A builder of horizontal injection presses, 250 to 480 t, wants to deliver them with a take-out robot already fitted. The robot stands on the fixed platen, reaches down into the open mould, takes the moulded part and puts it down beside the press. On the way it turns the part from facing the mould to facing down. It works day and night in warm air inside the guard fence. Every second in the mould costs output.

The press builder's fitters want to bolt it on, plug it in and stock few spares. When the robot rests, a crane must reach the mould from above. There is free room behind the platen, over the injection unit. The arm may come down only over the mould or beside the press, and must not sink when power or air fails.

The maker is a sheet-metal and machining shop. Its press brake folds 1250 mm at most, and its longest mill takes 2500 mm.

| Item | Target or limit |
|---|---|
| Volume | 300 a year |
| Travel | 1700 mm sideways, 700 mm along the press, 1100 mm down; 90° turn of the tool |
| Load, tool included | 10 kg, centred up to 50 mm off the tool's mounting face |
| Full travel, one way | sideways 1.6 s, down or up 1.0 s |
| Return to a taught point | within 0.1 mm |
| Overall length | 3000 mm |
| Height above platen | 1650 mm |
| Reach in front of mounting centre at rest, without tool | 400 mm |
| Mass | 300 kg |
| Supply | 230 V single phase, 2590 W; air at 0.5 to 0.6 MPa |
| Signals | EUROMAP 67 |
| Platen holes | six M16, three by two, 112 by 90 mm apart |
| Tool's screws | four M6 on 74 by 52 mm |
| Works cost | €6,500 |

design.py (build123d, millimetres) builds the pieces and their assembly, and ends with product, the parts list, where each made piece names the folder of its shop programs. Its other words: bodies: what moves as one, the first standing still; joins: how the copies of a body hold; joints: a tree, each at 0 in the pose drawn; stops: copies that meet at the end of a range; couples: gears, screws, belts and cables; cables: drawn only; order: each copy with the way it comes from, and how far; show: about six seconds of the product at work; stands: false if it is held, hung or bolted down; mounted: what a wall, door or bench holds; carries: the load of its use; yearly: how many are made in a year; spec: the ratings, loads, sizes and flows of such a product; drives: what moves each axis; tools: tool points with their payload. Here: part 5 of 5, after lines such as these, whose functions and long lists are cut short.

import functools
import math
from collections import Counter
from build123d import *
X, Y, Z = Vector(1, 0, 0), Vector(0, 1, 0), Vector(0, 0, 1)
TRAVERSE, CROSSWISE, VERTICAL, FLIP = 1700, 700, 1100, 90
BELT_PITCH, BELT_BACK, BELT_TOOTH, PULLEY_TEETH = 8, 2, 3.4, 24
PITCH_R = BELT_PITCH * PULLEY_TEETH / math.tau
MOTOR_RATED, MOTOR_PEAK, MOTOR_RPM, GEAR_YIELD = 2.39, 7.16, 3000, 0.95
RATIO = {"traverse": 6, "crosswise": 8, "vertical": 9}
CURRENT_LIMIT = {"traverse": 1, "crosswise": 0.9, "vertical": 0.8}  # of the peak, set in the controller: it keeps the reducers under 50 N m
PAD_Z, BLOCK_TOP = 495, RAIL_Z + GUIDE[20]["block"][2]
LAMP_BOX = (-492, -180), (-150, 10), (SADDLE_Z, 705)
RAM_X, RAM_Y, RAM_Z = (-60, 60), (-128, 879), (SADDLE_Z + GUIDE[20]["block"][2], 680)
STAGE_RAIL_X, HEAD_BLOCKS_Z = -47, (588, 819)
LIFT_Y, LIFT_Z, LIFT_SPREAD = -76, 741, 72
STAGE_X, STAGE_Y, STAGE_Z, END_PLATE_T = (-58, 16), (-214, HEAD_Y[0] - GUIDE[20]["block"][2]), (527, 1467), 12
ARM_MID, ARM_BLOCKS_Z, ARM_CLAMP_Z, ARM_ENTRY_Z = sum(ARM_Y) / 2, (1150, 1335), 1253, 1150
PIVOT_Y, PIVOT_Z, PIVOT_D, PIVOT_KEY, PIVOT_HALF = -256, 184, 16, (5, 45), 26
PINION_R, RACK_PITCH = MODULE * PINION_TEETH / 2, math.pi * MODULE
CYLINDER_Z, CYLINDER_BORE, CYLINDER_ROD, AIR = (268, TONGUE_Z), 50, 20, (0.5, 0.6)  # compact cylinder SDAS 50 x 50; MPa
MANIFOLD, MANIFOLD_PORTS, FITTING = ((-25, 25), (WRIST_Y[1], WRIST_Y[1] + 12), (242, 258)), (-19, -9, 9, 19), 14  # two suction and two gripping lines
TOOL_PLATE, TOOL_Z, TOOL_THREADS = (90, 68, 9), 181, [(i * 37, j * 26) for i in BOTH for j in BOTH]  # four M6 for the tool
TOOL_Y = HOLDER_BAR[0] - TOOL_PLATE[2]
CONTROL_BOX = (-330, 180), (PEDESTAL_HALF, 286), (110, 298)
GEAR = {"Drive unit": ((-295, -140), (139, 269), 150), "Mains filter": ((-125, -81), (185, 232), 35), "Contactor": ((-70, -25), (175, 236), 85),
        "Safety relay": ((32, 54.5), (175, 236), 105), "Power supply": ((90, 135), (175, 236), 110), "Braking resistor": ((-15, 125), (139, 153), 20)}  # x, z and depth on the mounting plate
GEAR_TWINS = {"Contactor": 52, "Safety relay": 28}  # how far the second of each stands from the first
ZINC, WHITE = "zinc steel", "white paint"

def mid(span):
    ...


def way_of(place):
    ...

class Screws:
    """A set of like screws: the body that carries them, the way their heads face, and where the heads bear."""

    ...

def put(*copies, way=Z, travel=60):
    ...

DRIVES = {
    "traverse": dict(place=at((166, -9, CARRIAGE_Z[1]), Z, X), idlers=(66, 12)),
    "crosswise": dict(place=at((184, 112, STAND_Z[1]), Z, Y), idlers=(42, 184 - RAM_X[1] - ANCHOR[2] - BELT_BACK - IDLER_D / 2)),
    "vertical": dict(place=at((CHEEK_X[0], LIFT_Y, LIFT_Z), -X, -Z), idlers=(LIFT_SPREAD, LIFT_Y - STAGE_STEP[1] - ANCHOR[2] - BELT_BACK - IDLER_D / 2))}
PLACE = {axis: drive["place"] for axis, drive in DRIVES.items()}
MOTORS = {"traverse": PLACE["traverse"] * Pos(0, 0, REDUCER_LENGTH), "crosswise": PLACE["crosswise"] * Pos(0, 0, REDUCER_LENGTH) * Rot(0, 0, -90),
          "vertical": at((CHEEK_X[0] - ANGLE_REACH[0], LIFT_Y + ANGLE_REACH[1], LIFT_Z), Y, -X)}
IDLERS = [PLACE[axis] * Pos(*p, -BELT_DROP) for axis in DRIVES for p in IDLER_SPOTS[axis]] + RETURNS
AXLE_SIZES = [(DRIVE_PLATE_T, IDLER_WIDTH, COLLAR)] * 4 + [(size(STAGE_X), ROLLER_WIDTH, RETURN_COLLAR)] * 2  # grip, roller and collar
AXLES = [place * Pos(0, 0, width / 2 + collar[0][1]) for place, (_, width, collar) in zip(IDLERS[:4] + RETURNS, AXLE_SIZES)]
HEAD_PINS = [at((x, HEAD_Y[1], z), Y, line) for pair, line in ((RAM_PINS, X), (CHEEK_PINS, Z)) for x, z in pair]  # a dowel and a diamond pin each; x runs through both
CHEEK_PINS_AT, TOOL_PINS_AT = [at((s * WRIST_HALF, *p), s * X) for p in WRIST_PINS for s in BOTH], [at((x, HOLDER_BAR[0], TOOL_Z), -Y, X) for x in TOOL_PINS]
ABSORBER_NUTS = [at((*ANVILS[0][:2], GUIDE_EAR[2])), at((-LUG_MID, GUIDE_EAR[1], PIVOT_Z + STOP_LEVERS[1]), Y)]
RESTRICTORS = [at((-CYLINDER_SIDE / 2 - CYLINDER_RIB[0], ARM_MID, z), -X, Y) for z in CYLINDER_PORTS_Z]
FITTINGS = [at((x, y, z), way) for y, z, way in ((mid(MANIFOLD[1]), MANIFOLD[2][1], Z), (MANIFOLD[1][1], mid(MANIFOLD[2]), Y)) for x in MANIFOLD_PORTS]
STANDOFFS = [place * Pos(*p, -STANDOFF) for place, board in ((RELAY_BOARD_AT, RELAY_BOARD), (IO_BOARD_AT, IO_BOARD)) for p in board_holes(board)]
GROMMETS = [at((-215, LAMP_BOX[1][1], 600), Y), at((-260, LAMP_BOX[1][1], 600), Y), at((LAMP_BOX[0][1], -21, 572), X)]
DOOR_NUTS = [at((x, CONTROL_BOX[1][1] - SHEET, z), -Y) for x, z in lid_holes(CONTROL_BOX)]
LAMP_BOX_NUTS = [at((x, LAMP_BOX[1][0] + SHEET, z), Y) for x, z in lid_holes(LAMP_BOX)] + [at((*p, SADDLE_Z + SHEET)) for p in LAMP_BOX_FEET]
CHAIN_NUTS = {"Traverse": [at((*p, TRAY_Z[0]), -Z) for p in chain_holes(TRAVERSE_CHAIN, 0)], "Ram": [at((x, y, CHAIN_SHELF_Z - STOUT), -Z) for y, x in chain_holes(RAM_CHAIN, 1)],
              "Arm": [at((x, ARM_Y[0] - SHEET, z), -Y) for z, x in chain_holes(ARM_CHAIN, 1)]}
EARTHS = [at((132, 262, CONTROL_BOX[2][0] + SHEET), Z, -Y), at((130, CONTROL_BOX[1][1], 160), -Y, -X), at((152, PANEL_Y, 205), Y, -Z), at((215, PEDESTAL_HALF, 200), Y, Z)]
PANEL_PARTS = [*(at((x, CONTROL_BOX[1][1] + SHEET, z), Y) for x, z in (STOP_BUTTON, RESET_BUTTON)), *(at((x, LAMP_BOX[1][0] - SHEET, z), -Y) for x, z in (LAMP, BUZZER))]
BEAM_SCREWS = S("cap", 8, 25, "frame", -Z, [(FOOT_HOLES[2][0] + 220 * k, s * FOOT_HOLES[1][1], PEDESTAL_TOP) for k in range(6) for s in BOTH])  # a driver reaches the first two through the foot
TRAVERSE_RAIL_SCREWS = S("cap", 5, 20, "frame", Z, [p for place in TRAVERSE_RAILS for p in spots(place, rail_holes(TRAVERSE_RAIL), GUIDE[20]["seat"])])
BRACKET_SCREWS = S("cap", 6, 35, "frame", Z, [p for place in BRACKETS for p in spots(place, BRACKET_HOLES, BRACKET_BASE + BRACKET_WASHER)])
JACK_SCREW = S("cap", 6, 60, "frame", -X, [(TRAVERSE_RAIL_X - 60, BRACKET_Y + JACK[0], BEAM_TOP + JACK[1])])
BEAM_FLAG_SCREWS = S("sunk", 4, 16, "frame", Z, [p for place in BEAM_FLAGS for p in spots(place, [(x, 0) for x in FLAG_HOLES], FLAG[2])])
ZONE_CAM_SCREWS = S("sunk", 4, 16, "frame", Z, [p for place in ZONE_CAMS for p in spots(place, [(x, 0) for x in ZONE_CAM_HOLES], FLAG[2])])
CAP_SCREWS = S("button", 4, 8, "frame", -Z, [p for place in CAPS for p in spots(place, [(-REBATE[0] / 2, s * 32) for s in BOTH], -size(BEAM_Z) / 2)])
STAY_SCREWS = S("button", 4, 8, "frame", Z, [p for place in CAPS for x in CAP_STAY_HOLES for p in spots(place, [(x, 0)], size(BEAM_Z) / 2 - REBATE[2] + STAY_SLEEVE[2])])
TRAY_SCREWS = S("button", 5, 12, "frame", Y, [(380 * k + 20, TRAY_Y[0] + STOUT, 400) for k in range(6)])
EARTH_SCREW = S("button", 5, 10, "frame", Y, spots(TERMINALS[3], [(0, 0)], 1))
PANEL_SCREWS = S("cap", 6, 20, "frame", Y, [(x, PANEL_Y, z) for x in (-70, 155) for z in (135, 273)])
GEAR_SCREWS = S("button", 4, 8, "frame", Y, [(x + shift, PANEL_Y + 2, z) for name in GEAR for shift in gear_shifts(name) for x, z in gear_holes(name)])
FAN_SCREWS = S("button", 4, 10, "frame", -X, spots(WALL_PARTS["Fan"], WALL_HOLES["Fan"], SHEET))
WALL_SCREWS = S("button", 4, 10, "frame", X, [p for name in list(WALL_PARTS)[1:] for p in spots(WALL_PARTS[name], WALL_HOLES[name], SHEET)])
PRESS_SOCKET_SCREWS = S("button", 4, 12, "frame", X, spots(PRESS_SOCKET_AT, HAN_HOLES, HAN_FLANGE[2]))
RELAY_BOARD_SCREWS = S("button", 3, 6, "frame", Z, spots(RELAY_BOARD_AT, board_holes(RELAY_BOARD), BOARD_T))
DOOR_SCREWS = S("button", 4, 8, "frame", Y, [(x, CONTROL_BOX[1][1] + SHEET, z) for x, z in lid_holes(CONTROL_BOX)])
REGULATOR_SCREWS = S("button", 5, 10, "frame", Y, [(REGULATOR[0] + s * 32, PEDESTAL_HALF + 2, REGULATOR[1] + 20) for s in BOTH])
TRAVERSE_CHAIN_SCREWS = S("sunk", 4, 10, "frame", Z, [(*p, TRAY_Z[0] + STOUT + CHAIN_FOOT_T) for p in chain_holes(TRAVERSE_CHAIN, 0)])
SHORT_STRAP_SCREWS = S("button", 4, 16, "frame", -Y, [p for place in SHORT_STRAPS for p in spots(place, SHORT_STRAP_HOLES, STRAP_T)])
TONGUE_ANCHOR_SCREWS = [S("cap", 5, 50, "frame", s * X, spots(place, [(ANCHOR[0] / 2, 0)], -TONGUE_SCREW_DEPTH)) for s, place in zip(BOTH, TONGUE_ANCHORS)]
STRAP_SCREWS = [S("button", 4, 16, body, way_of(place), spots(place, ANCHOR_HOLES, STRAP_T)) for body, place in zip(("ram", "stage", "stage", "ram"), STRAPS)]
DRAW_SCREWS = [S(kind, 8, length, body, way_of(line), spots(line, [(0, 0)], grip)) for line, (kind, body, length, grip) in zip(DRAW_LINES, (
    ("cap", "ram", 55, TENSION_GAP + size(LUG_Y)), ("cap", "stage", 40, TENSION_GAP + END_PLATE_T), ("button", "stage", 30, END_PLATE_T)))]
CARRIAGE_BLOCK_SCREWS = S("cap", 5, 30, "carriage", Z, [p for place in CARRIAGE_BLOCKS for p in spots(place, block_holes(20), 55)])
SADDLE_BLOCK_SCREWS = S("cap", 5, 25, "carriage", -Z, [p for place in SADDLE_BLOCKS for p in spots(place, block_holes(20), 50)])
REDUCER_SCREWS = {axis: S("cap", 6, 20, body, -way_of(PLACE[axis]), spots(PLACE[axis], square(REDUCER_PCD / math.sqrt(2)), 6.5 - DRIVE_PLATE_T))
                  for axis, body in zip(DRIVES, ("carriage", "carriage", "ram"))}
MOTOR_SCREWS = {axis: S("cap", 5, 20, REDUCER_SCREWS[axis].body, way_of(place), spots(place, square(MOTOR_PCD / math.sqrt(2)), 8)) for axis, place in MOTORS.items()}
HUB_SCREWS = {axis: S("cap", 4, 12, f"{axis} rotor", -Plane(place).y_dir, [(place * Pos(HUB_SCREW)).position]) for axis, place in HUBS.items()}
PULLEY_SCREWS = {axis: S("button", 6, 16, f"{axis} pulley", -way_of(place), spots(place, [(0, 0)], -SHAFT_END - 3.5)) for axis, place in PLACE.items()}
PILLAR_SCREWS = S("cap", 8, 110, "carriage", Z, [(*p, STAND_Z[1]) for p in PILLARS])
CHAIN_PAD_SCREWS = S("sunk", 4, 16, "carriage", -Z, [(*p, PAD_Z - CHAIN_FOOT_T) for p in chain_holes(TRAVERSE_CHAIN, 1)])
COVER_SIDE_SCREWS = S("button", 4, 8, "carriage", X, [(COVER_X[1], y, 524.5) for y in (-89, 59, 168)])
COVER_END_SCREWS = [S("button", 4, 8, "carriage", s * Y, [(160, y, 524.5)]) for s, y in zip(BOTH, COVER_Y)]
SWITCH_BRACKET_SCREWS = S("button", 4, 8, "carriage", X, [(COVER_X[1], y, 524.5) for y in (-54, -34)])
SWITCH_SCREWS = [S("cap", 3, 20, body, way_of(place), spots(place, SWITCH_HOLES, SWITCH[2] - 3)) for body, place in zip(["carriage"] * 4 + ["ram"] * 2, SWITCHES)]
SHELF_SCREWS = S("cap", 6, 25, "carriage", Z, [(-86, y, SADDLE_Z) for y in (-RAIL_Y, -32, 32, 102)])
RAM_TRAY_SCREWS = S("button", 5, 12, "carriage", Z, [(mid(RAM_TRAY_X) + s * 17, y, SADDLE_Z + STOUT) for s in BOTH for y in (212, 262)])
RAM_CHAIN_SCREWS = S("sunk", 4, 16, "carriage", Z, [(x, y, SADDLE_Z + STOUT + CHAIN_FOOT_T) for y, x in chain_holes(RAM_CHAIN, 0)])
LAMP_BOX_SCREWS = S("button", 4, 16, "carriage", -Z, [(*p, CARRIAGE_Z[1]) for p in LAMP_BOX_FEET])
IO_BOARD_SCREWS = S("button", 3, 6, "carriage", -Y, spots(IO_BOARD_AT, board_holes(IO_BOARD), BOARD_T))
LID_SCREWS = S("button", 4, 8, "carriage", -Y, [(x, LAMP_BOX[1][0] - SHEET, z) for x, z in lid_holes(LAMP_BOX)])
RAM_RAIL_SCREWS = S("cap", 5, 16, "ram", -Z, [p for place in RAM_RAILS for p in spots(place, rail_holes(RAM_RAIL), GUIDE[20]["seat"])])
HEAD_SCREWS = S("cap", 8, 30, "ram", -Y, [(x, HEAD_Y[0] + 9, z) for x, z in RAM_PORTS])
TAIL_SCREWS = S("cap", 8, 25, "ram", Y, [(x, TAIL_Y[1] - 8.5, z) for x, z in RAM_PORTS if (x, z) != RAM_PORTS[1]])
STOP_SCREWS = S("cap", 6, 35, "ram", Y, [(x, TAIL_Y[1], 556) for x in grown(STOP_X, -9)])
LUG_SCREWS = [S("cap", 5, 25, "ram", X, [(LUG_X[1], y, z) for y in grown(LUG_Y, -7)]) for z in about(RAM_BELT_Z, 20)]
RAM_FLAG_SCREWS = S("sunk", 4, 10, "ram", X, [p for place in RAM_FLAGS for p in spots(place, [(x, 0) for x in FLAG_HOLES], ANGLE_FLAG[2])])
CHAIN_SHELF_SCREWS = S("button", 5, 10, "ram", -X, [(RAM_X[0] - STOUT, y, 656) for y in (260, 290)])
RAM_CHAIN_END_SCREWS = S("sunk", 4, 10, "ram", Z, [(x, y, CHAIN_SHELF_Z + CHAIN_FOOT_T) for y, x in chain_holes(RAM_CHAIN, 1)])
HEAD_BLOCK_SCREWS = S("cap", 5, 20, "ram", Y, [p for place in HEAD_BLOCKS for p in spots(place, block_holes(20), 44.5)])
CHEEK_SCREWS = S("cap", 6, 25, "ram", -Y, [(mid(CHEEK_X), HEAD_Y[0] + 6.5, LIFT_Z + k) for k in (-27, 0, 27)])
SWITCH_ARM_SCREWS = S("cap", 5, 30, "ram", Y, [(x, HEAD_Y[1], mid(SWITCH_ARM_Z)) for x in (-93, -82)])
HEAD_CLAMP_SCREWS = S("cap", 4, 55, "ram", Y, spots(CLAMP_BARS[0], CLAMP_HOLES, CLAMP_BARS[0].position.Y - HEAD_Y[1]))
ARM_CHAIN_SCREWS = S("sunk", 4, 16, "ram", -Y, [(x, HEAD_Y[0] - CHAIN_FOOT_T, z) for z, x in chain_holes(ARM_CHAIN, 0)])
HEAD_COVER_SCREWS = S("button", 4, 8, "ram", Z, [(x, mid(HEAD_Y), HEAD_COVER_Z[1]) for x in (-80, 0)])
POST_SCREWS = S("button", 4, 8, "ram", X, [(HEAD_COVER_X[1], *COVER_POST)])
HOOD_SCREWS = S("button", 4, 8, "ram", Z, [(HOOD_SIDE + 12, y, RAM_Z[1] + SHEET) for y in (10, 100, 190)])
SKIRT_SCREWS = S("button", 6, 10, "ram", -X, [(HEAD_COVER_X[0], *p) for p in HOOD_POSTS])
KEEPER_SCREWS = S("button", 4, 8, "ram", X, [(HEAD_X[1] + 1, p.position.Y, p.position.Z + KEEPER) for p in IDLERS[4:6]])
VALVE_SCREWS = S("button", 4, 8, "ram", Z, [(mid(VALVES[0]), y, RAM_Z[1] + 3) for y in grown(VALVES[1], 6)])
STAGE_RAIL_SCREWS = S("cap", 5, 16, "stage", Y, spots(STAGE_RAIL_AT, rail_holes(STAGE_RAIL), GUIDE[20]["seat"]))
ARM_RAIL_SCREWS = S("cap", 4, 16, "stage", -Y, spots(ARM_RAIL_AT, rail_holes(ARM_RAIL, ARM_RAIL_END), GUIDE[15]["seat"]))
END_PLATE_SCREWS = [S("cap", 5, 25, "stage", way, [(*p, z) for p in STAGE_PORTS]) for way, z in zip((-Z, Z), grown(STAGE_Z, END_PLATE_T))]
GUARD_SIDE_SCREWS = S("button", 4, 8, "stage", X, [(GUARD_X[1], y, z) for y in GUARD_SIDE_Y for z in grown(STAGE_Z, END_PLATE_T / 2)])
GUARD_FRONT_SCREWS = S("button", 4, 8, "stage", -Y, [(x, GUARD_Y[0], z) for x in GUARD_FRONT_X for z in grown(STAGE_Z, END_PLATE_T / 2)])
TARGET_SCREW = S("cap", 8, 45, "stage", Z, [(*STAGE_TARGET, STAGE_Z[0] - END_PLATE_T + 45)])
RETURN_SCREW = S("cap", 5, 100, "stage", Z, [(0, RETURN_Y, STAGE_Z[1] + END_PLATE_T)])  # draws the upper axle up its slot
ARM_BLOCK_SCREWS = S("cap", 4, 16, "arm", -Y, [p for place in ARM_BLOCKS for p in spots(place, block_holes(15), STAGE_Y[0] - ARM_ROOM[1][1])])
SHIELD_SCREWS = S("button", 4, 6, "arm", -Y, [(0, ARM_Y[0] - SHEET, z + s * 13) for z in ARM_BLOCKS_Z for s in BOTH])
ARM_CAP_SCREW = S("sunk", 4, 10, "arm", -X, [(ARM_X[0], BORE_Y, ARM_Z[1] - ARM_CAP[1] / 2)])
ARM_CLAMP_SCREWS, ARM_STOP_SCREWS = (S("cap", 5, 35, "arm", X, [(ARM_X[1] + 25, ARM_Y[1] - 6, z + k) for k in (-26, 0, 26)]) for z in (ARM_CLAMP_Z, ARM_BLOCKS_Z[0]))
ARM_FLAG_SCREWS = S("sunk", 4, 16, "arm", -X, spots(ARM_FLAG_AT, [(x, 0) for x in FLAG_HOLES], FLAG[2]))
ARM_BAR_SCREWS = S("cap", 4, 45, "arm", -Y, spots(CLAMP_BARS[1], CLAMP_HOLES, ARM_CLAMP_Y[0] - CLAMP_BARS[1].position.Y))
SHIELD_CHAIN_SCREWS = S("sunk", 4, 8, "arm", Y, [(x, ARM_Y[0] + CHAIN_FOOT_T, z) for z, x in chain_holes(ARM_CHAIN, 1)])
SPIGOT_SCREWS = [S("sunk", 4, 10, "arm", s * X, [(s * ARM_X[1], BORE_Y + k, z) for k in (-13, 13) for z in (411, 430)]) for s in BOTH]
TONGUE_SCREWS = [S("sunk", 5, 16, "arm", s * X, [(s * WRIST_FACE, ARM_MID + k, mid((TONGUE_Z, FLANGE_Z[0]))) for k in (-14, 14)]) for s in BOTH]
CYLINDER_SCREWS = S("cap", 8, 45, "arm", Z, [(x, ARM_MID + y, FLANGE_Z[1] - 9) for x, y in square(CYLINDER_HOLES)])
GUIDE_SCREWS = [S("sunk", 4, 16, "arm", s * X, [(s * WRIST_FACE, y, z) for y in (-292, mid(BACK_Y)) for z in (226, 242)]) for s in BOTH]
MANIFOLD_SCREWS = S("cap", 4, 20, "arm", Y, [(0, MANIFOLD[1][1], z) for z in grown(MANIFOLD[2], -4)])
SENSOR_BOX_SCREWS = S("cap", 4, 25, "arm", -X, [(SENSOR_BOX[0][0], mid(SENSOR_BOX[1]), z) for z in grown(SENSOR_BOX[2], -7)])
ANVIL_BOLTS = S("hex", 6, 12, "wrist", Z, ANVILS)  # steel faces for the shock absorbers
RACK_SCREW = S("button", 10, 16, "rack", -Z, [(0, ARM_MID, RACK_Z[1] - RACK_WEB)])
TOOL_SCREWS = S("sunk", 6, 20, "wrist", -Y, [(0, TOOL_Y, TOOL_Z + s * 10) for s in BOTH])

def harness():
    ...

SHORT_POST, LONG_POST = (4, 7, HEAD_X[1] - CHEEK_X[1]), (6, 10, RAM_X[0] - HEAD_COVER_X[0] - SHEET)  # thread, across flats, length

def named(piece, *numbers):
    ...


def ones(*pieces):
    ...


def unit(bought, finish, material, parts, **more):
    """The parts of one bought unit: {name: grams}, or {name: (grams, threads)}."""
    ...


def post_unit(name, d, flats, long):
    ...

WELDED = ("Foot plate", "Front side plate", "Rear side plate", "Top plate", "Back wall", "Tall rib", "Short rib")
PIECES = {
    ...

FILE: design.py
    **unit("diamond locating pin 6 x 16 with collar 8 x 2, hardened, shank m6, head f7", "steel", "steel", {"Diamond pin": 0}),
    **unit("diamond locating pin 4 x 12 with collar 6 x 2, hardened, shank m6, head f7", "steel", "steel", {"Small diamond pin": 0}),
    **post_unit("Cover post", *SHORT_POST), **post_unit("Hood post", *LONG_POST),
    **{name: {"bought": bought} for name, bought in {
        "Dowel": "ISO2338 10x20", "Bracket washer": "ISO7089 M6", "Axle clip": "DIN6799 10", "Axle washer": "ISO7089 M10", "Axle nut": "ISO4032 M10", "Lock nut": "ISO4035 M8",
        "Switch nut": "ISO4032 M3", "Clinch nut": "CLINCH M4", "Standoff": "STANDOFF M3x10", "Idler bearing inner": "BEARING 6001", "Idler bearing outer": "BEARING 6001",
        "Pivot bearing inner": "BEARING 6001", "Pivot bearing outer": "BEARING 6001", "Target nut": "ISO4032 M8", "Socket nut": "ISO4032 M4", "Set screw": "ISO4026 M5x12",
        "Head dowel": "ISO2338 6x16", "Wrist dowel": "ISO2338 4x12", "Earth stud": "STUD M5x12", "Earth nut": "ISO4032 M5"}.items()},
    **{s.name: {"bought": f"{s.bought} with nylon patch, DIN 267-28", "finish": "blackened steel"} if s.kind == "button" else {"bought": s.bought, "finish": ZINC} for s in Screws.sets}}


ROLLERS, SPACERS, WASHERS = (named(first, *range(1, count + 1)) + named(second, 1, 2) for first, count, second in (
    ("Idler", 6, "Return roller"), ("Inner spacer", 6, "Roller spacer"), ("Axle washer", 4, "Return washer")))


def inner_rings(*idlers):
    return named("Idler bearing inner", *[2 * k - j for k in idlers for j in (1, 0)]) + [SPACERS[k - 1] for k in idlers]


def axle_set(*numbers):
    return [c for k in numbers for c in (f"Axle clip-{k}", WASHERS[k - 1], f"Axle nut-{k}")]


BODIES = {
    "frame": ["Beam-1"],
    "carriage": [*ones("Carriage", "Traverse reducer", "Crosswise reducer", "Traverse belt wrap", "Crosswise belt wrap", "Drive plate", "Carriage cover", "Switch bracket", "Shelf", "Ram tray",
                       "Traverse chain loop", "Ram chain", "Lamp box", "Lamp box floor", "Lamp box roof", "Lamp box lid", "IO board", "Lamp", "Buzzer"),
                 *(c for piece in ("Traverse block", "Ram block", "Idler axle", "Pillar") for c in named(piece, 1, 2, 3, 4)), *named("Servo motor", 1, 2), *named("Switch nut", 1, 2),
                 *named("Proximity switch", 1, 2, 3, 4), *named("Grommet", 1, 2, 3), *named("Panel nut", 3, 4), *named("Standoff", *range(7, 13)), *named("Clinch nut", *range(5, 13)),
                 "Short buffer-1", *inner_rings(1, 2, 3, 4), *axle_set(1, 2, 3, 4)],
    "ram": [*ones("Ram", "Ram tail", "Ram stop", "Tension lug", "Crosswise belt", "Chain shelf", "Ram chain loop", "Head plate", "Reducer cheek", "Vertical reducer", "Brake motor",
                  "Vertical belt wrap", "Head clamp", "Clamp bar", "Valve island", "Head cover", "Cover post", "Hood", "Arm chain", "Switch arm"), *named("Head dowel", 1, 2), *named("Diamond pin", 1, 2),
            *(c for piece in ("Ram rail", "Stage block", "Head axle", "Short spacer", "Long spacer", "Keeper washer", "Hood post") for c in named(piece, 1, 2)), *named("Ram flag", 1, 2, 3),
            "Belt anchor-1", *named("Belt strap", 1, 4), *named("Clinch nut", 15, 16), "Lock nut-1", "Ram buffer-1", *named("Proximity switch", 5, 6), *inner_rings(5, 6)],
    "stage": [*ones("Stage", "Stage rail", "Arm rail", "Vertical belt", "Doubling belt", "Top buffer", "Arm buffer", "Stage cover"), *named("Stage end plate", 1, 2), *named("Return axle", 1, 2),
              *named("Belt anchor", 2, 3), *named("Belt strap", 2, 3), "Lock nut-2", "Target nut-1", "Short buffer-2", *inner_rings(7, 8), *axle_set(5, 6)],
    "arm": [*ones("Arm", "Arm clamp", "Chain shield", "Arm chain end", "Arm cap", "Arm grommet", "Wrist flange", "Left cheek", "Right cheek", "Flip cylinder", "Rack guide", "Wrist back", "Tool manifold"),
            *ones("Arm stop", "Sensor box"), "Flag-3", *named("Wrist dowel", 1, 2, 3, 4),
            *(c for piece in ("Arm block", "Restrictor", "Pivot bearing outer", "Shock absorber", "Absorber nut") for c in named(piece, 1, 2)), *named("Fitting", *range(1, 9)), *named("Clinch nut", 17, 18), "Clamp bar-2"],
    "wrist": [*ones("Tool holder", "Tool plate", "Pinion", "Pivot", "Pivot key", "Set screw"), *named("Pivot bearing inner", 1, 2), "Wrist dowel-5", "Small diamond pin-1"],
    "rack": ones("Rack", "Piston rod")}
JOINTS = [
    {"name": "traverse", "type": "slide", "on": "frame", "moves": "carriage", "at": [0, 0, PAD_Z], "axis": [1, 0, 0], "range": [0, TRAVERSE]},
    {"name": "crosswise", "type": "slide", "on": "carriage", "moves": "ram", "at": [0, 0, RAM_Z[0]], "axis": [0, -1, 0], "range": [0, CROSSWISE]},
    # The first stage makes half of the vertical stroke, and the doubling belt moves the arm as far again.
    {"name": "vertical", "type": "slide", "on": "ram", "moves": "stage", "at": [STAGE_RAIL_X, STAGE_Y[1], LIFT_Z], "axis": [0, 0, -1], "range": [0, VERTICAL / 2]},
    {"name": "telescope", "type": "slide", "on": "stage", "moves": "arm", "at": [0, STAGE_Y[0], ARM_CLAMP_Z], "axis": [0, 0, -1], "range": [0, VERTICAL / 2]},
    {"name": "flip", "type": "hinge", "on": "arm", "moves": "wrist", "at": [0, PIVOT_Y, PIVOT_Z], "axis": [1, 0, 0], "range": [0, FLIP]},
    {"name": "flip rack", "type": "slide", "on": "arm", "moves": "rack", "at": [0, ARM_MID, CYLINDER_Z[0]], "axis": [0, 0, -1], "range": [0, math.radians(FLIP) * PINION_R]}]
COUPLES = [{"follows": "idler 7", "drive": "vertical", "between": ["Return roller-1", "Head clamp-1"], "belt": "Doubling belt-1"},
           {"follows": "telescope", "drive": "idler 7", "between": ["Arm clamp-1", "Return roller-1"], "belt": "Doubling belt-1"},
           {"follows": "flip rack", "drive": "flip", "ratio": math.radians(PINION_R), "between": ones("Rack", "Pinion")},
           {"follows": "idler 8", "drive": "idler 7", "between": named("Return roller", 2, 1), "belt": "Doubling belt-1"}]
JOINS = [[plate, side, "weld"] for side in ones(*WELDED[1:3]) for plate in (*ones("Foot plate", "Top plate", "Back wall", "Tall rib"), *named("Short rib", 1, 2))]  # MAG fillet welds
JOINS += [[c, owner, "press"] for owner, copies in (
    ("Top plate-1", named("Dowel", 1, 2)), ("Head plate-1", named("Head dowel", 1, 2) + named("Diamond pin", 1, 2)),
    ("Rack guide-1", named("Wrist dowel", 1, 2)), ("Wrist back-1", named("Wrist dowel", 3, 4)), ("Tool holder-1", ["Wrist dowel-5", "Small diamond pin-1"]),
    ("Pivot-1", named("Pivot bearing inner", 1, 2)), ("Control box floor-1", named("Clinch nut", 1, 3) + named("Standoff", *range(1, 7)) + ["Earth stud-1"]),
    ("Control box roof-1", named("Clinch nut", 2, 4)), ("Control door-1", ["Earth stud-2"]), ("Mounting plate-1", ["Earth stud-3"]),
    ("Traverse tray-1", named("Clinch nut", 13, 14)), ("Chain shelf-1", named("Clinch nut", 15, 16)), ("Chain shield-1", named("Clinch nut", 17, 18)),
    ("Lamp box floor-1", named("Clinch nut", 5, 7, 9, 10, 11, 12)), ("Lamp box roof-1", named("Clinch nut", 6, 8)), ("Lamp box-1", named("Standoff", *range(7, 13)))) for c in copies]
JOINS += [[f"{box} {panel}-1", f"{box}-1", "weld"] for box in ("Control box", "Lamp box") for panel in ("floor", "roof")]  # TIG corner welds
JOINS += [[pad, "Beam-1", "weld"] for pad in named("Rail pad", 1, 2)]  # MAG stitch welds along both sides
JOINS.append(["Service plug-1", "Beam-1", "snap"])
MOTOR_COPIES = dict(zip(DRIVES, (("Servo motor-1", "Servo shaft-1"), ("Servo motor-2", "Servo shaft-2"), ("Brake motor-1", "Brake motor shaft-1"))))
SERVO_DRIVES = []


def turning(name, on, place):
    return {"name": name, "type": "hinge", "on": on, "moves": name, "at": list(place.position), "axis": list(way_of(place))}


for k, (axis, (stator, rotor)) in enumerate(MOTOR_COPIES.items(), 1):
    title, carrier, pull = axis.capitalize(), MOTOR_SCREWS[axis].body, RATIO[axis] * GEAR_YIELD * 1000 / PITCH_R
    BODIES[f"{axis} pulley"] = [f"{title} reducer output-1", f"Drive pulley-{k}", f"Pulley key-{k}", f"Pulley washer-{k}"]
    BODIES[f"{axis} rotor"] = [f"{title} reducer input-1", rotor]
    JOINTS += [turning(f"{axis} pulley", carrier, PLACE[axis]), turning(f"{axis} rotor", carrier, MOTORS[axis])]
    JOINS.append([rotor, f"{title} reducer input-1", "clamp"])
    # Each pulley's teeth mesh with an open belt that is anchored at both ends, 192 mm a turn
    COUPLES += [{"follows": f"{axis} pulley", "drive": axis, "between": [f"Drive pulley-{k}", f"{title} belt-1"], "belt": f"{title} belt wrap-1"},
                {"follows": f"{axis} rotor", "drive": f"{axis} pulley", "ratio": RATIO[axis], "between": ones(f"{title} reducer input", f"{title} reducer output"), "unit": True},
                *({"follows": f"idler {j}", "drive": axis, "between": [f"Idler-{j}", f"{title} belt-1"], "friction": True} for j in (2 * k - 1, 2 * k))]
    SERVO_DRIVES.append({"joint": axis, "by": [stator, rotor], "rated": int(MOTOR_RATED * pull), "peak": int(MOTOR_PEAK * CURRENT_LIMIT[axis] * pull),
                         "speed": MOTOR_RPM / 60 / RATIO[axis] * BELT_PITCH * PULLEY_TEETH, "brake": axis == "vertical"})
for k, (roller, place, carrier) in enumerate(zip(ROLLERS, IDLERS, ["carriage"] * 4 + ["ram"] * 2 + ["stage"] * 2), 1):
    BODIES[f"idler {k}"] = [roller, *named("Idler bearing outer", 2 * k - 1, 2 * k)]
    JOINTS.append(turning(f"idler {k}", carrier, place))
    JOINS += [[ring, roller, "press"] for ring in BODIES[f"idler {k}"][1:]]
for screws in Screws.sets:
    BODIES[screws.body] += screws.copies
FLIP_TORQUE = [round(p * math.pi / 4 * (CYLINDER_BORE ** 2 - CYLINDER_ROD ** 2) * PINION_R / 1000, 1) for p in AIR]


# ---- order of assembly

def steps(*items):
    """Steps, sets of screws and lists of them, in a row."""
    return [s for item in items for s in (steps(*item) if isinstance(item, (list, tuple)) else [item.step() if isinstance(item, Screws) else item])]


def group(name, first, *items, way=Z, travel=80):
    return [{"group": name, "steps": steps({"put": first if isinstance(first, list) else [first]}, *items)}, put(f"@{name}", way=way, travel=travel)]


def threaded(*copies):
    return {"put": list(copies), "in_place": "threaded"}


def idler_group(k, way, travel=45):
    up = way_of(IDLERS[k - 1])
    lower, upper = (put(f"Idler bearing inner-{j}", f"Idler bearing outer-{j}", way=s * up, travel=12) for j, s in ((2 * k - 1, -1), (2 * k, 1)))
    return group(f"idler {k}", ROLLERS[k - 1], lower, put(SPACERS[k - 1], way=up, travel=30), upper, way=way, travel=travel)


def idler_on_axle(j, k, axle_copy):
    up = way_of(AXLES[j - 1])
    return [put(axle_copy, way=-up, travel=AXLE_SIZES[j - 1][0] + 20), put(WASHERS[j - 1], way=up, travel=20), put(f"Axle nut-{j}", way=up, travel=20),
            idler_group(k, -up), put(f"Axle clip-{j}", way=-Plane(AXLES[j - 1]).x_dir, travel=20)]


def reducer_steps(axis):
    k, title, up = list(DRIVES).index(axis) + 1, axis.capitalize(), way_of(PLACE[axis])
    return [put(*ones(f"{title} reducer", f"{title} reducer input", f"{title} reducer output"), way=up), REDUCER_SCREWS[axis],
            put(f"Pulley key-{k}", way=Plane(PLACE[axis]).x_dir, travel=10), put(f"Drive pulley-{k}", way=-up, travel=40), put(f"Pulley washer-{k}", way=-up, travel=15), PULLEY_SCREWS[axis]]


def motor_steps(axis):
    return [put(*MOTOR_COPIES[axis], way=way_of(MOTORS[axis]), travel=45), MOTOR_SCREWS[axis], put(*HUB_SCREWS[axis].copies, way=HUB_SCREWS[axis].way)]


def anchor_steps(k, way, nut_copy=None):
    return [put(f"Belt anchor-{k}", way=way, travel=50), *([put(nut_copy, way=way, travel=50)] if nut_copy else []), DRAW_SCREWS[k - 1]]


def strap_steps(*numbers):
    return [[put(f"Belt strap-{k}", way=STRAP_SCREWS[k - 1].way, travel=10), STRAP_SCREWS[k - 1]] for k in numbers]


def in_line(piece, first, places, way=1):
    """Each goes in along its own axis."""
    return [put(f"{piece}-{first + k}", way=way * way_of(place), travel=12) for k, place in enumerate(places)]


def clinched(first, places, box, out):
    """Nuts go in through a box's open side, and are pressed in from within."""
    return [{"put": [f"Clinch nut-{first + k}"], "path": [list(way_of(place) * 6), [0, 0, mid(box[2]) - place.position.Z], list(out * 220)]} for k, place in enumerate(places)]


EARTH_STACK = ("Lock washer", "Ring terminal", "Earth nut")


def earth_steps(k):
    up = way_of(EARTHS[k - 1])
    return [put(f"Earth stud-{k}", way=-up, travel=15), *(put(f"{piece}-{k}", way=up, travel=15) for piece in EARTH_STACK)]


def panel_steps(k, copy):
    up = way_of(PANEL_PARTS[k - 1])
    return [put(copy, way=up, travel=50), put(f"Panel nut-{k}", way=-up, travel=50)]


ORDER = steps(
    {"put": ["Foot plate-1"]}, put("Rear side plate-1"), put(*ones("Back wall", "Tall rib"), *named("Short rib", 1, 2), way=-Y, travel=200), put("Front side plate-1", way=-Y), put("Top plate-1"),
    put(*named("Dowel", 1, 2)), group("beam", "Beam-1", put(*named("Rail pad", 1, 2))), {"put": BEAM_SCREWS.copies[:2], "path": [[0, 0, -280], [500, 0, 0]]}, put(*BEAM_SCREWS.copies[2:], way=-Z, travel=300),
    put(*named("Traverse rail", 1, 2)), TRAVERSE_RAIL_SCREWS, put(*named("Flag", 1, 2), travel=20), BEAM_FLAG_SCREWS,
    *(put(copy, travel=20) for copy in named("Zone cam", 1, 2, 3)), ZONE_CAM_SCREWS, put("Service plug-1", travel=20),
    group("carriage", "Carriage-1", put(*named("Ram block", 1, 2, 3, 4)), SADDLE_BLOCK_SCREWS, put(*named("Traverse block", 1, 2, 3, 4), way=-Z), CARRIAGE_BLOCK_SCREWS,
          reducer_steps("traverse"), idler_on_axle(1, 1, "Idler axle-1"), idler_on_axle(2, 2, "Idler axle-2"),
          put(*named("Proximity switch", 2, 3), way=-Z), SWITCH_SCREWS[1:3], put("Proximity switch-4"), SWITCH_SCREWS[3], put("Short buffer-1", way=-Y, travel=20), way=-X, travel=520),
    group("home bracket", "End bracket-1", put("Home buffer-1", way=X, travel=20), way=-X),
    group("far bracket", "End bracket-2", put("End buffer-1", way=-X, travel=20)), put(*named("Bracket washer", *range(1, 9))), BRACKET_SCREWS,
    *(put(f"Tongue anchor-{k}", way=screw_.way) for k, screw_ in enumerate(TONGUE_ANCHOR_SCREWS, 1)), TONGUE_ANCHOR_SCREWS,
    threaded(*ones("Traverse belt", "Traverse belt wrap")), put(*named("Short strap", 1, 2), way=-Y, travel=10), SHORT_STRAP_SCREWS, JACK_SCREW,
    group("home switch", "Switch bracket-1", put("Proximity switch-1", way=-Z), SWITCH_SCREWS[0], put(*named("Switch nut", 1, 2), travel=10), way=X), SWITCH_BRACKET_SCREWS,
    group("tray", "Traverse tray-1", in_line("Clinch nut", 13, CHAIN_NUTS["Traverse"]), way=Y, travel=30), put("Outer tray-1", way=Y, travel=30), TRAY_SCREWS,
    {"put": ones("Traverse chain", "Traverse chain loop"), "path": [[900, 0, 0], [0, 0, 250]]}, TRAVERSE_CHAIN_SCREWS, CHAIN_PAD_SCREWS,
    put("Shelf-1"), SHELF_SCREWS, put("Ram tray-1"), RAM_TRAY_SCREWS,
    group("lamp box", "Lamp box-1", put("Lamp box floor-1", way=-Z), put("Lamp box roof-1"), clinched(5, LAMP_BOX_NUTS, LAMP_BOX, -Y), in_line("Standoff", 7, STANDOFFS[6:], -1), in_line("Grommet", 1, GROMMETS),
          put("IO board-1", way=-Y, travel=170), IO_BOARD_SCREWS), LAMP_BOX_SCREWS,
    group("ram", "Ram-1", put(*named("Ram rail", 1, 2), way=-Z), RAM_RAIL_SCREWS, put("Tension lug-1", way=X), LUG_SCREWS, anchor_steps(1, X, "Lock nut-1"),
          put(*named("Ram flag", 1, 2, 3), way=X), RAM_FLAG_SCREWS, group("chain shelf", "Chain shelf-1", in_line("Clinch nut", 15, CHAIN_NUTS["Ram"]), way=-X), CHAIN_SHELF_SCREWS,
          put("Valve island-1"), VALVE_SCREWS, put(*named("Hood post", 1, 2), way=-X, travel=20), way=-Y, travel=1020),
    group("tail", "Ram tail-1", put("Ram stop-1", way=-Y), STOP_SCREWS, put("Ram buffer-1", way=-Y, travel=20), way=Y), TAIL_SCREWS,
    put(*named("Pillar", 1, 2, 3, 4)),
    group("crosswise drive", "Drive plate-1", reducer_steps("crosswise"), idler_on_axle(3, 3, "Idler axle-3"), idler_on_axle(4, 4, "Idler axle-4"), motor_steps("crosswise"), travel=260), PILLAR_SCREWS,
    motor_steps("traverse"),
    threaded(*ones("Crosswise belt", "Crosswise belt wrap")), {"put": ["Belt strap-1"], "path": [[4, 0, 0], [0, 0, 130]]}, STRAP_SCREWS[0], strap_steps(4),
    {"put": ones("Ram chain", "Ram chain loop"), "path": [[0, 0, 27], [-110, 0, 0]]}, RAM_CHAIN_SCREWS, RAM_CHAIN_END_SCREWS,
    group("head", "Head plate-1", in_line("Head dowel", 1, HEAD_PINS[::2]), in_line("Diamond pin", 1, HEAD_PINS[1::2]),
          put(*named("Stage block", 1, 2), way=-Y), HEAD_BLOCK_SCREWS, idler_group(5, -Y), idler_group(6, -Y),
          put(*named("Short spacer", 1, 2), *named("Long spacer", 1, 2), way=-Y), put(*named("Head axle", 1, 2), way=X, travel=110), put(*named("Keeper washer", 1, 2), way=X), KEEPER_SCREWS,
          put("Proximity switch-5", way=-Y), SWITCH_SCREWS[4], put("Arm chain-1", way=-Y), ARM_CHAIN_SCREWS,
          group("arm switch", "Switch arm-1", put("Proximity switch-6", way=X), SWITCH_SCREWS[5], way=-Y), SWITCH_ARM_SCREWS, way=-Y), HEAD_SCREWS,
    group("vertical drive", "Reducer cheek-1", reducer_steps("vertical"), motor_steps("vertical"), put("Cover post-1", way=X, travel=20))[0],
    {"put": ["@vertical drive"], "path": [[0, 10, 0], [0, 0, 200]]}, CHEEK_SCREWS,

    group("stage", "Stage-1", put("Stage rail-1", way=Y), STAGE_RAIL_SCREWS, put("Arm rail-1", way=-Y), ARM_RAIL_SCREWS,
          idler_on_axle(5, 7, "Return axle-1"), idler_on_axle(6, 8, "Return axle-2"), put("Doubling belt-1", way=X, travel=30),
          put("Stage end plate-2"), END_PLATE_SCREWS[1], RETURN_SCREW, anchor_steps(3, Y), put("Top buffer-1", way=-Z, travel=20), travel=900),
    group("stage foot", "Stage end plate-1", anchor_steps(2, Y, "Lock nut-2"), strap_steps(2), put("Short buffer-2", "Arm buffer-1", travel=20), put("Target nut-1", travel=20), TARGET_SCREW, way=-Z), END_PLATE_SCREWS[0],
    threaded(*ones("Vertical belt", "Vertical belt wrap")), strap_steps(3),
    put("Clamp bar-1", way=X), put("Head clamp-1", way=X), HEAD_CLAMP_SCREWS,
    put("Arm block-1", travel=380), put("Arm block-2", travel=200), group("arm", "Arm-1", put("Flag-3", way=-X), ARM_FLAG_SCREWS, way=-Y), put(*ARM_BLOCK_SCREWS.copies, way=-Y, travel=70),
    put("Arm cap-1", travel=20), ARM_CAP_SCREW, put("Arm grommet-1", way=-X, travel=10), put("Clamp bar-2", way=X), put("Arm clamp-1", way=X), ARM_CLAMP_SCREWS, ARM_BAR_SCREWS,
    put("Arm stop-1", way=X), ARM_STOP_SCREWS,
    group("shield", "Chain shield-1", in_line("Clinch nut", 17, CHAIN_NUTS["Arm"]), put("Arm chain end-1", way=Y), SHIELD_CHAIN_SCREWS, way=-Y), SHIELD_SCREWS,
    group("wrist", ones("Flip cylinder", "Piston rod"), put("Rack-1", way=-Z), RACK_SCREW,
          group("guide", "Rack guide-1", in_line("Wrist dowel", 1, CHEEK_PINS_AT[:2]), put("Shock absorber-1"), put("Shock absorber-2", way=-Y), in_line("Absorber nut", 1, ABSORBER_NUTS), way=-Y),
          group("holder", "Tool holder-1", put("Pinion-1", way=Y), group("pivot", "Pivot-1", put("Pivot key-1", way=-Y, travel=10), way=X, travel=70),
                put("Pivot bearing inner-1", "Pivot bearing outer-1", way=-X, travel=10), put("Pivot bearing inner-2", "Pivot bearing outer-2", way=X, travel=10),
                put("Set screw-1", way=-Z, travel=20), ANVIL_BOLTS, put("Wrist dowel-5", "Small diamond pin-1", way=-Y, travel=12), put("Tool plate-1", way=-Y), TOOL_SCREWS)[0],
          {"put": ["@holder"], "path": [[0, 3.5, 0], [0, 0, -60]]}, group("back", "Wrist back-1", in_line("Wrist dowel", 3, CHEEK_PINS_AT[2:]), way=Y),
          put("Left cheek-1", way=-X), put("Right cheek-1", way=X), GUIDE_SCREWS, put("Wrist flange-1"), TONGUE_SCREWS, CYLINDER_SCREWS,
          group("manifold", "Tool manifold-1", in_line("Fitting", 1, FITTINGS[:4]), way=Y), MANIFOLD_SCREWS, in_line("Fitting", 5, FITTINGS[4:]), in_line("Restrictor", 1, RESTRICTORS),
          put("Sensor box-1", way=-X), SENSOR_BOX_SCREWS, way=-Z), SPIGOT_SCREWS,
    put("Filter regulator-1", way=Y), REGULATOR_SCREWS, put("Lock washer-4", way=Y), put("Ring terminal-4", way=Y), EARTH_SCREW,
    group("control box", "Control box-1", put("Control box floor-1", way=-Z), put("Control box roof-1"), clinched(1, DOOR_NUTS, CONTROL_BOX, Y), in_line("Standoff", 1, STANDOFFS[:6], -1),
          put("Earth stud-1", way=-Z, travel=15), *({"put": [copy], "path": [[0, 0, 30], [0, 90, 0]]} for copy in ones(*EARTH_STACK)), put("Oval grommet-1", way=X, travel=10), way=Y, travel=200),
    put(*named("Panel spacer", 1, 2, 3, 4), way=Y, travel=210),
    group("panel", "Mounting plate-1", earth_steps(3), put(*ones(*GEAR), *(f"{name}-2" for name in GEAR_TWINS), way=Y), GEAR_SCREWS, way=Y, travel=210), PANEL_SCREWS,
    put("Press socket-1", way=X), PRESS_SOCKET_SCREWS, {"put": named("Socket nut", 1, 2, 3, 4), "path": [[-8, 0, 0], [-14, 6, 4], [0, 200, 0]]},
    {"put": ["Fence socket-1"], "path": [[-16, 0, 0], [0, 170, 0]]}, {"put": ["Pendant socket-1"], "path": [[-16, 0, 0], [0, 0, 6], [0, 90, 0]]}, {"put": ["Breaker-1"], "path": [[-16, 0, 0], [0, 80, 0]]},
    put(*WALL_SCREWS.copies, way=X, travel=120), put("Fan-1", way=Y, travel=150), FAN_SCREWS, put("Mains gland-1", way=X, travel=20), put("Gland nut-1", way=-X, travel=15),
    {"put": ["Relay board-1"], "path": [[0, 0, 12], [0, 90, 0]]}, {"put": RELAY_BOARD_SCREWS.copies, "path": [[0, 0, 30], [0, 90, 0]]},
    group("door", "Control door-1", earth_steps(2), panel_steps(1, "Stop button-1"), panel_steps(2, "Reset button-1"), way=Y), DOOR_SCREWS,
    group("lid", "Lamp box lid-1", panel_steps(3, "Lamp-1"), panel_steps(4, "Buzzer-1"), way=-Y), LID_SCREWS,
    put("Hood-1", travel=230), HOOD_SCREWS, SKIRT_SCREWS, put("Head cover-1", travel=200), HEAD_COVER_SCREWS, POST_SCREWS,
    put("Carriage cover-1", travel=380), COVER_SIDE_SCREWS, COVER_END_SCREWS, put("Stage cover-1", way=X), GUARD_SIDE_SCREWS, GUARD_FRONT_SCREWS,
    put("End cap-1", way=-X), put("End cap-2", way=X), put(*named("Cap sleeve", 1, 2, 3, 4), way=-Z, travel=10), CAP_SCREWS, put(*named("Stay sleeve", 1, 2, 3, 4), travel=10), STAY_SCREWS)

product = {
    "name": "Three-axis servo take-out robot for injection presses",
    "yearly": 300,
    "pieces": PIECES,
    "bodies": BODIES,
    "joins": JOINS,
    "joints": JOINTS,
    "couples": COUPLES,
    "stops": [{"joint": "flip", "at": angle, "between": list(pair)} for angle, pair in zip((0, FLIP), zip(ANVIL_BOLTS.copies, named("Shock absorber", 1, 2)))],
    # The flip's two ratings, 24.7 and 29.7 N m, are the rod side's pull at 0.5 and 0.6 MPa; its valve sends it from stop to stop.
    "drives": [*SERVO_DRIVES, {"joint": "flip", "by": ones("Flip cylinder", "Piston rod"), "rated": FLIP_TORQUE[0], "peak": FLIP_TORQUE[1], "speed": 180}],
    "tools": [{"on": "Tool plate-1", "at": [0, TOOL_Y, TOOL_Z], "payload_kg": 10}],
    # 230 V, 11.3 A, in 2.5 mm2: mains gland, C16 breaker, filter; from there the 24 V supply, and through two contactors in series the three drives.
    # 24 V, 5 A: supply to the relay board. Its fuse F1, 2 A, feeds the controller, the fan and the bus to the I/O board; F2, 1.5 A, the safety relays, contactors and brake; F3, 0.5 A, the press's contacts.
    # Air, 0.5 to 0.6 MPa: filter regulator, 8 mm hose through two chains, valve island; six 4 mm tubes to the wrist. The island's non-return valve holds the wrist if the supply fails.
    # Motors, 4.2 A and 12.6 A peak: one drive each, by an 8 mm cable of 1 mm2 cores. Encoders: 5 V and battery from their drive, by a 6 mm cable; they keep their place, so no axis homes.
    # Emergency stop, two channels: the door's button, the pendant's and the press's contacts, to the first safety relay. Two more contacts of each button stop the press.
    # Guards, two channels: the press's gate and the fence's door, to the second safety relay.
    # Both relays in series make SAFE_A and SAFE_B: each holds one contactor and one safe-torque-off input. They close only on the reset button, with both mirror contacts in its loop.
    # With the torque off or the mains gone, each drive's dynamic brake shorts its motor through resistors, so traverse and ram don't coast into their buffers.
    # Vertical brake, 0.4 A: from SAFE_A through relay K6, whose coil is on SAFE_B, then two cores of the vertical motor's cable. Braking resistor: the drives' common link.
    # Earth: the mains cable's core to the floor's stud, and from there to door, mounting plate and pedestal; each motor by a core of its own cable.
    # Press, EUROMAP 67: six inputs and relays K1 to K5 to its socket. Pendant: its socket to the controller. Fan: 24 V from the relay board.
    # Mould area free: K1 in series with K7 or K8, which the arm-up and outside-zone switches pull in themselves, by two cores of the bus cable; the controller reads both back.
    # Traverse, crosswise and both zone switches, lamp and buzzer: a lead each to the I/O board.
    # Valves, vacuum and pressure switches, stage and arm-up switches, the wrist's reed switches and the tool's two grip switches: the valve island's plug, by an 8 mm cable to the I/O board.
    "cables": harness(),
    "order": ORDER,
    "show": [{"move": {"crosswise": 450}, "seconds": 0.6},
             {"move": {"vertical": 500}, "seconds": 0.8},
             {"move": {"crosswise": 600}, "seconds": 0.4},
             {"move": {"crosswise": 450}, "seconds": 0.4},
             {"move": {"vertical": 0}, "seconds": 0.8},
             {"move": {"traverse": 1000, "crosswise": 200, "flip": FLIP}, "seconds": 1.3},
             {"move": {"vertical": 400}, "seconds": 0.7},
             {"move": {"vertical": 0}, "seconds": 0.7},
             {"move": {"traverse": 0, "crosswise": 0, "flip": 0}, "seconds": 1.2}],
    "carries": [{"on": ["Tool plate-1"], "newtons": 100}],
    # It is bolted to the press's fixed platen, and works inside the press's guard fence, with its belts open.
    "stands": False,
    "mounted": ["Foot plate-1"],
    "spec": {"grams": 261000, "size": [2727, None, 1485], "volts": 230, "watts": 2590,
             "flows": [{"of": "air", "bar": 10 * AIR[1], "in": list(a.position + Z * (FITTING - 4)), "out": list(b.position + Y * (FITTING - 4)), "bore": 2} for a, b in zip(FITTINGS, FITTINGS[4:])]},
}
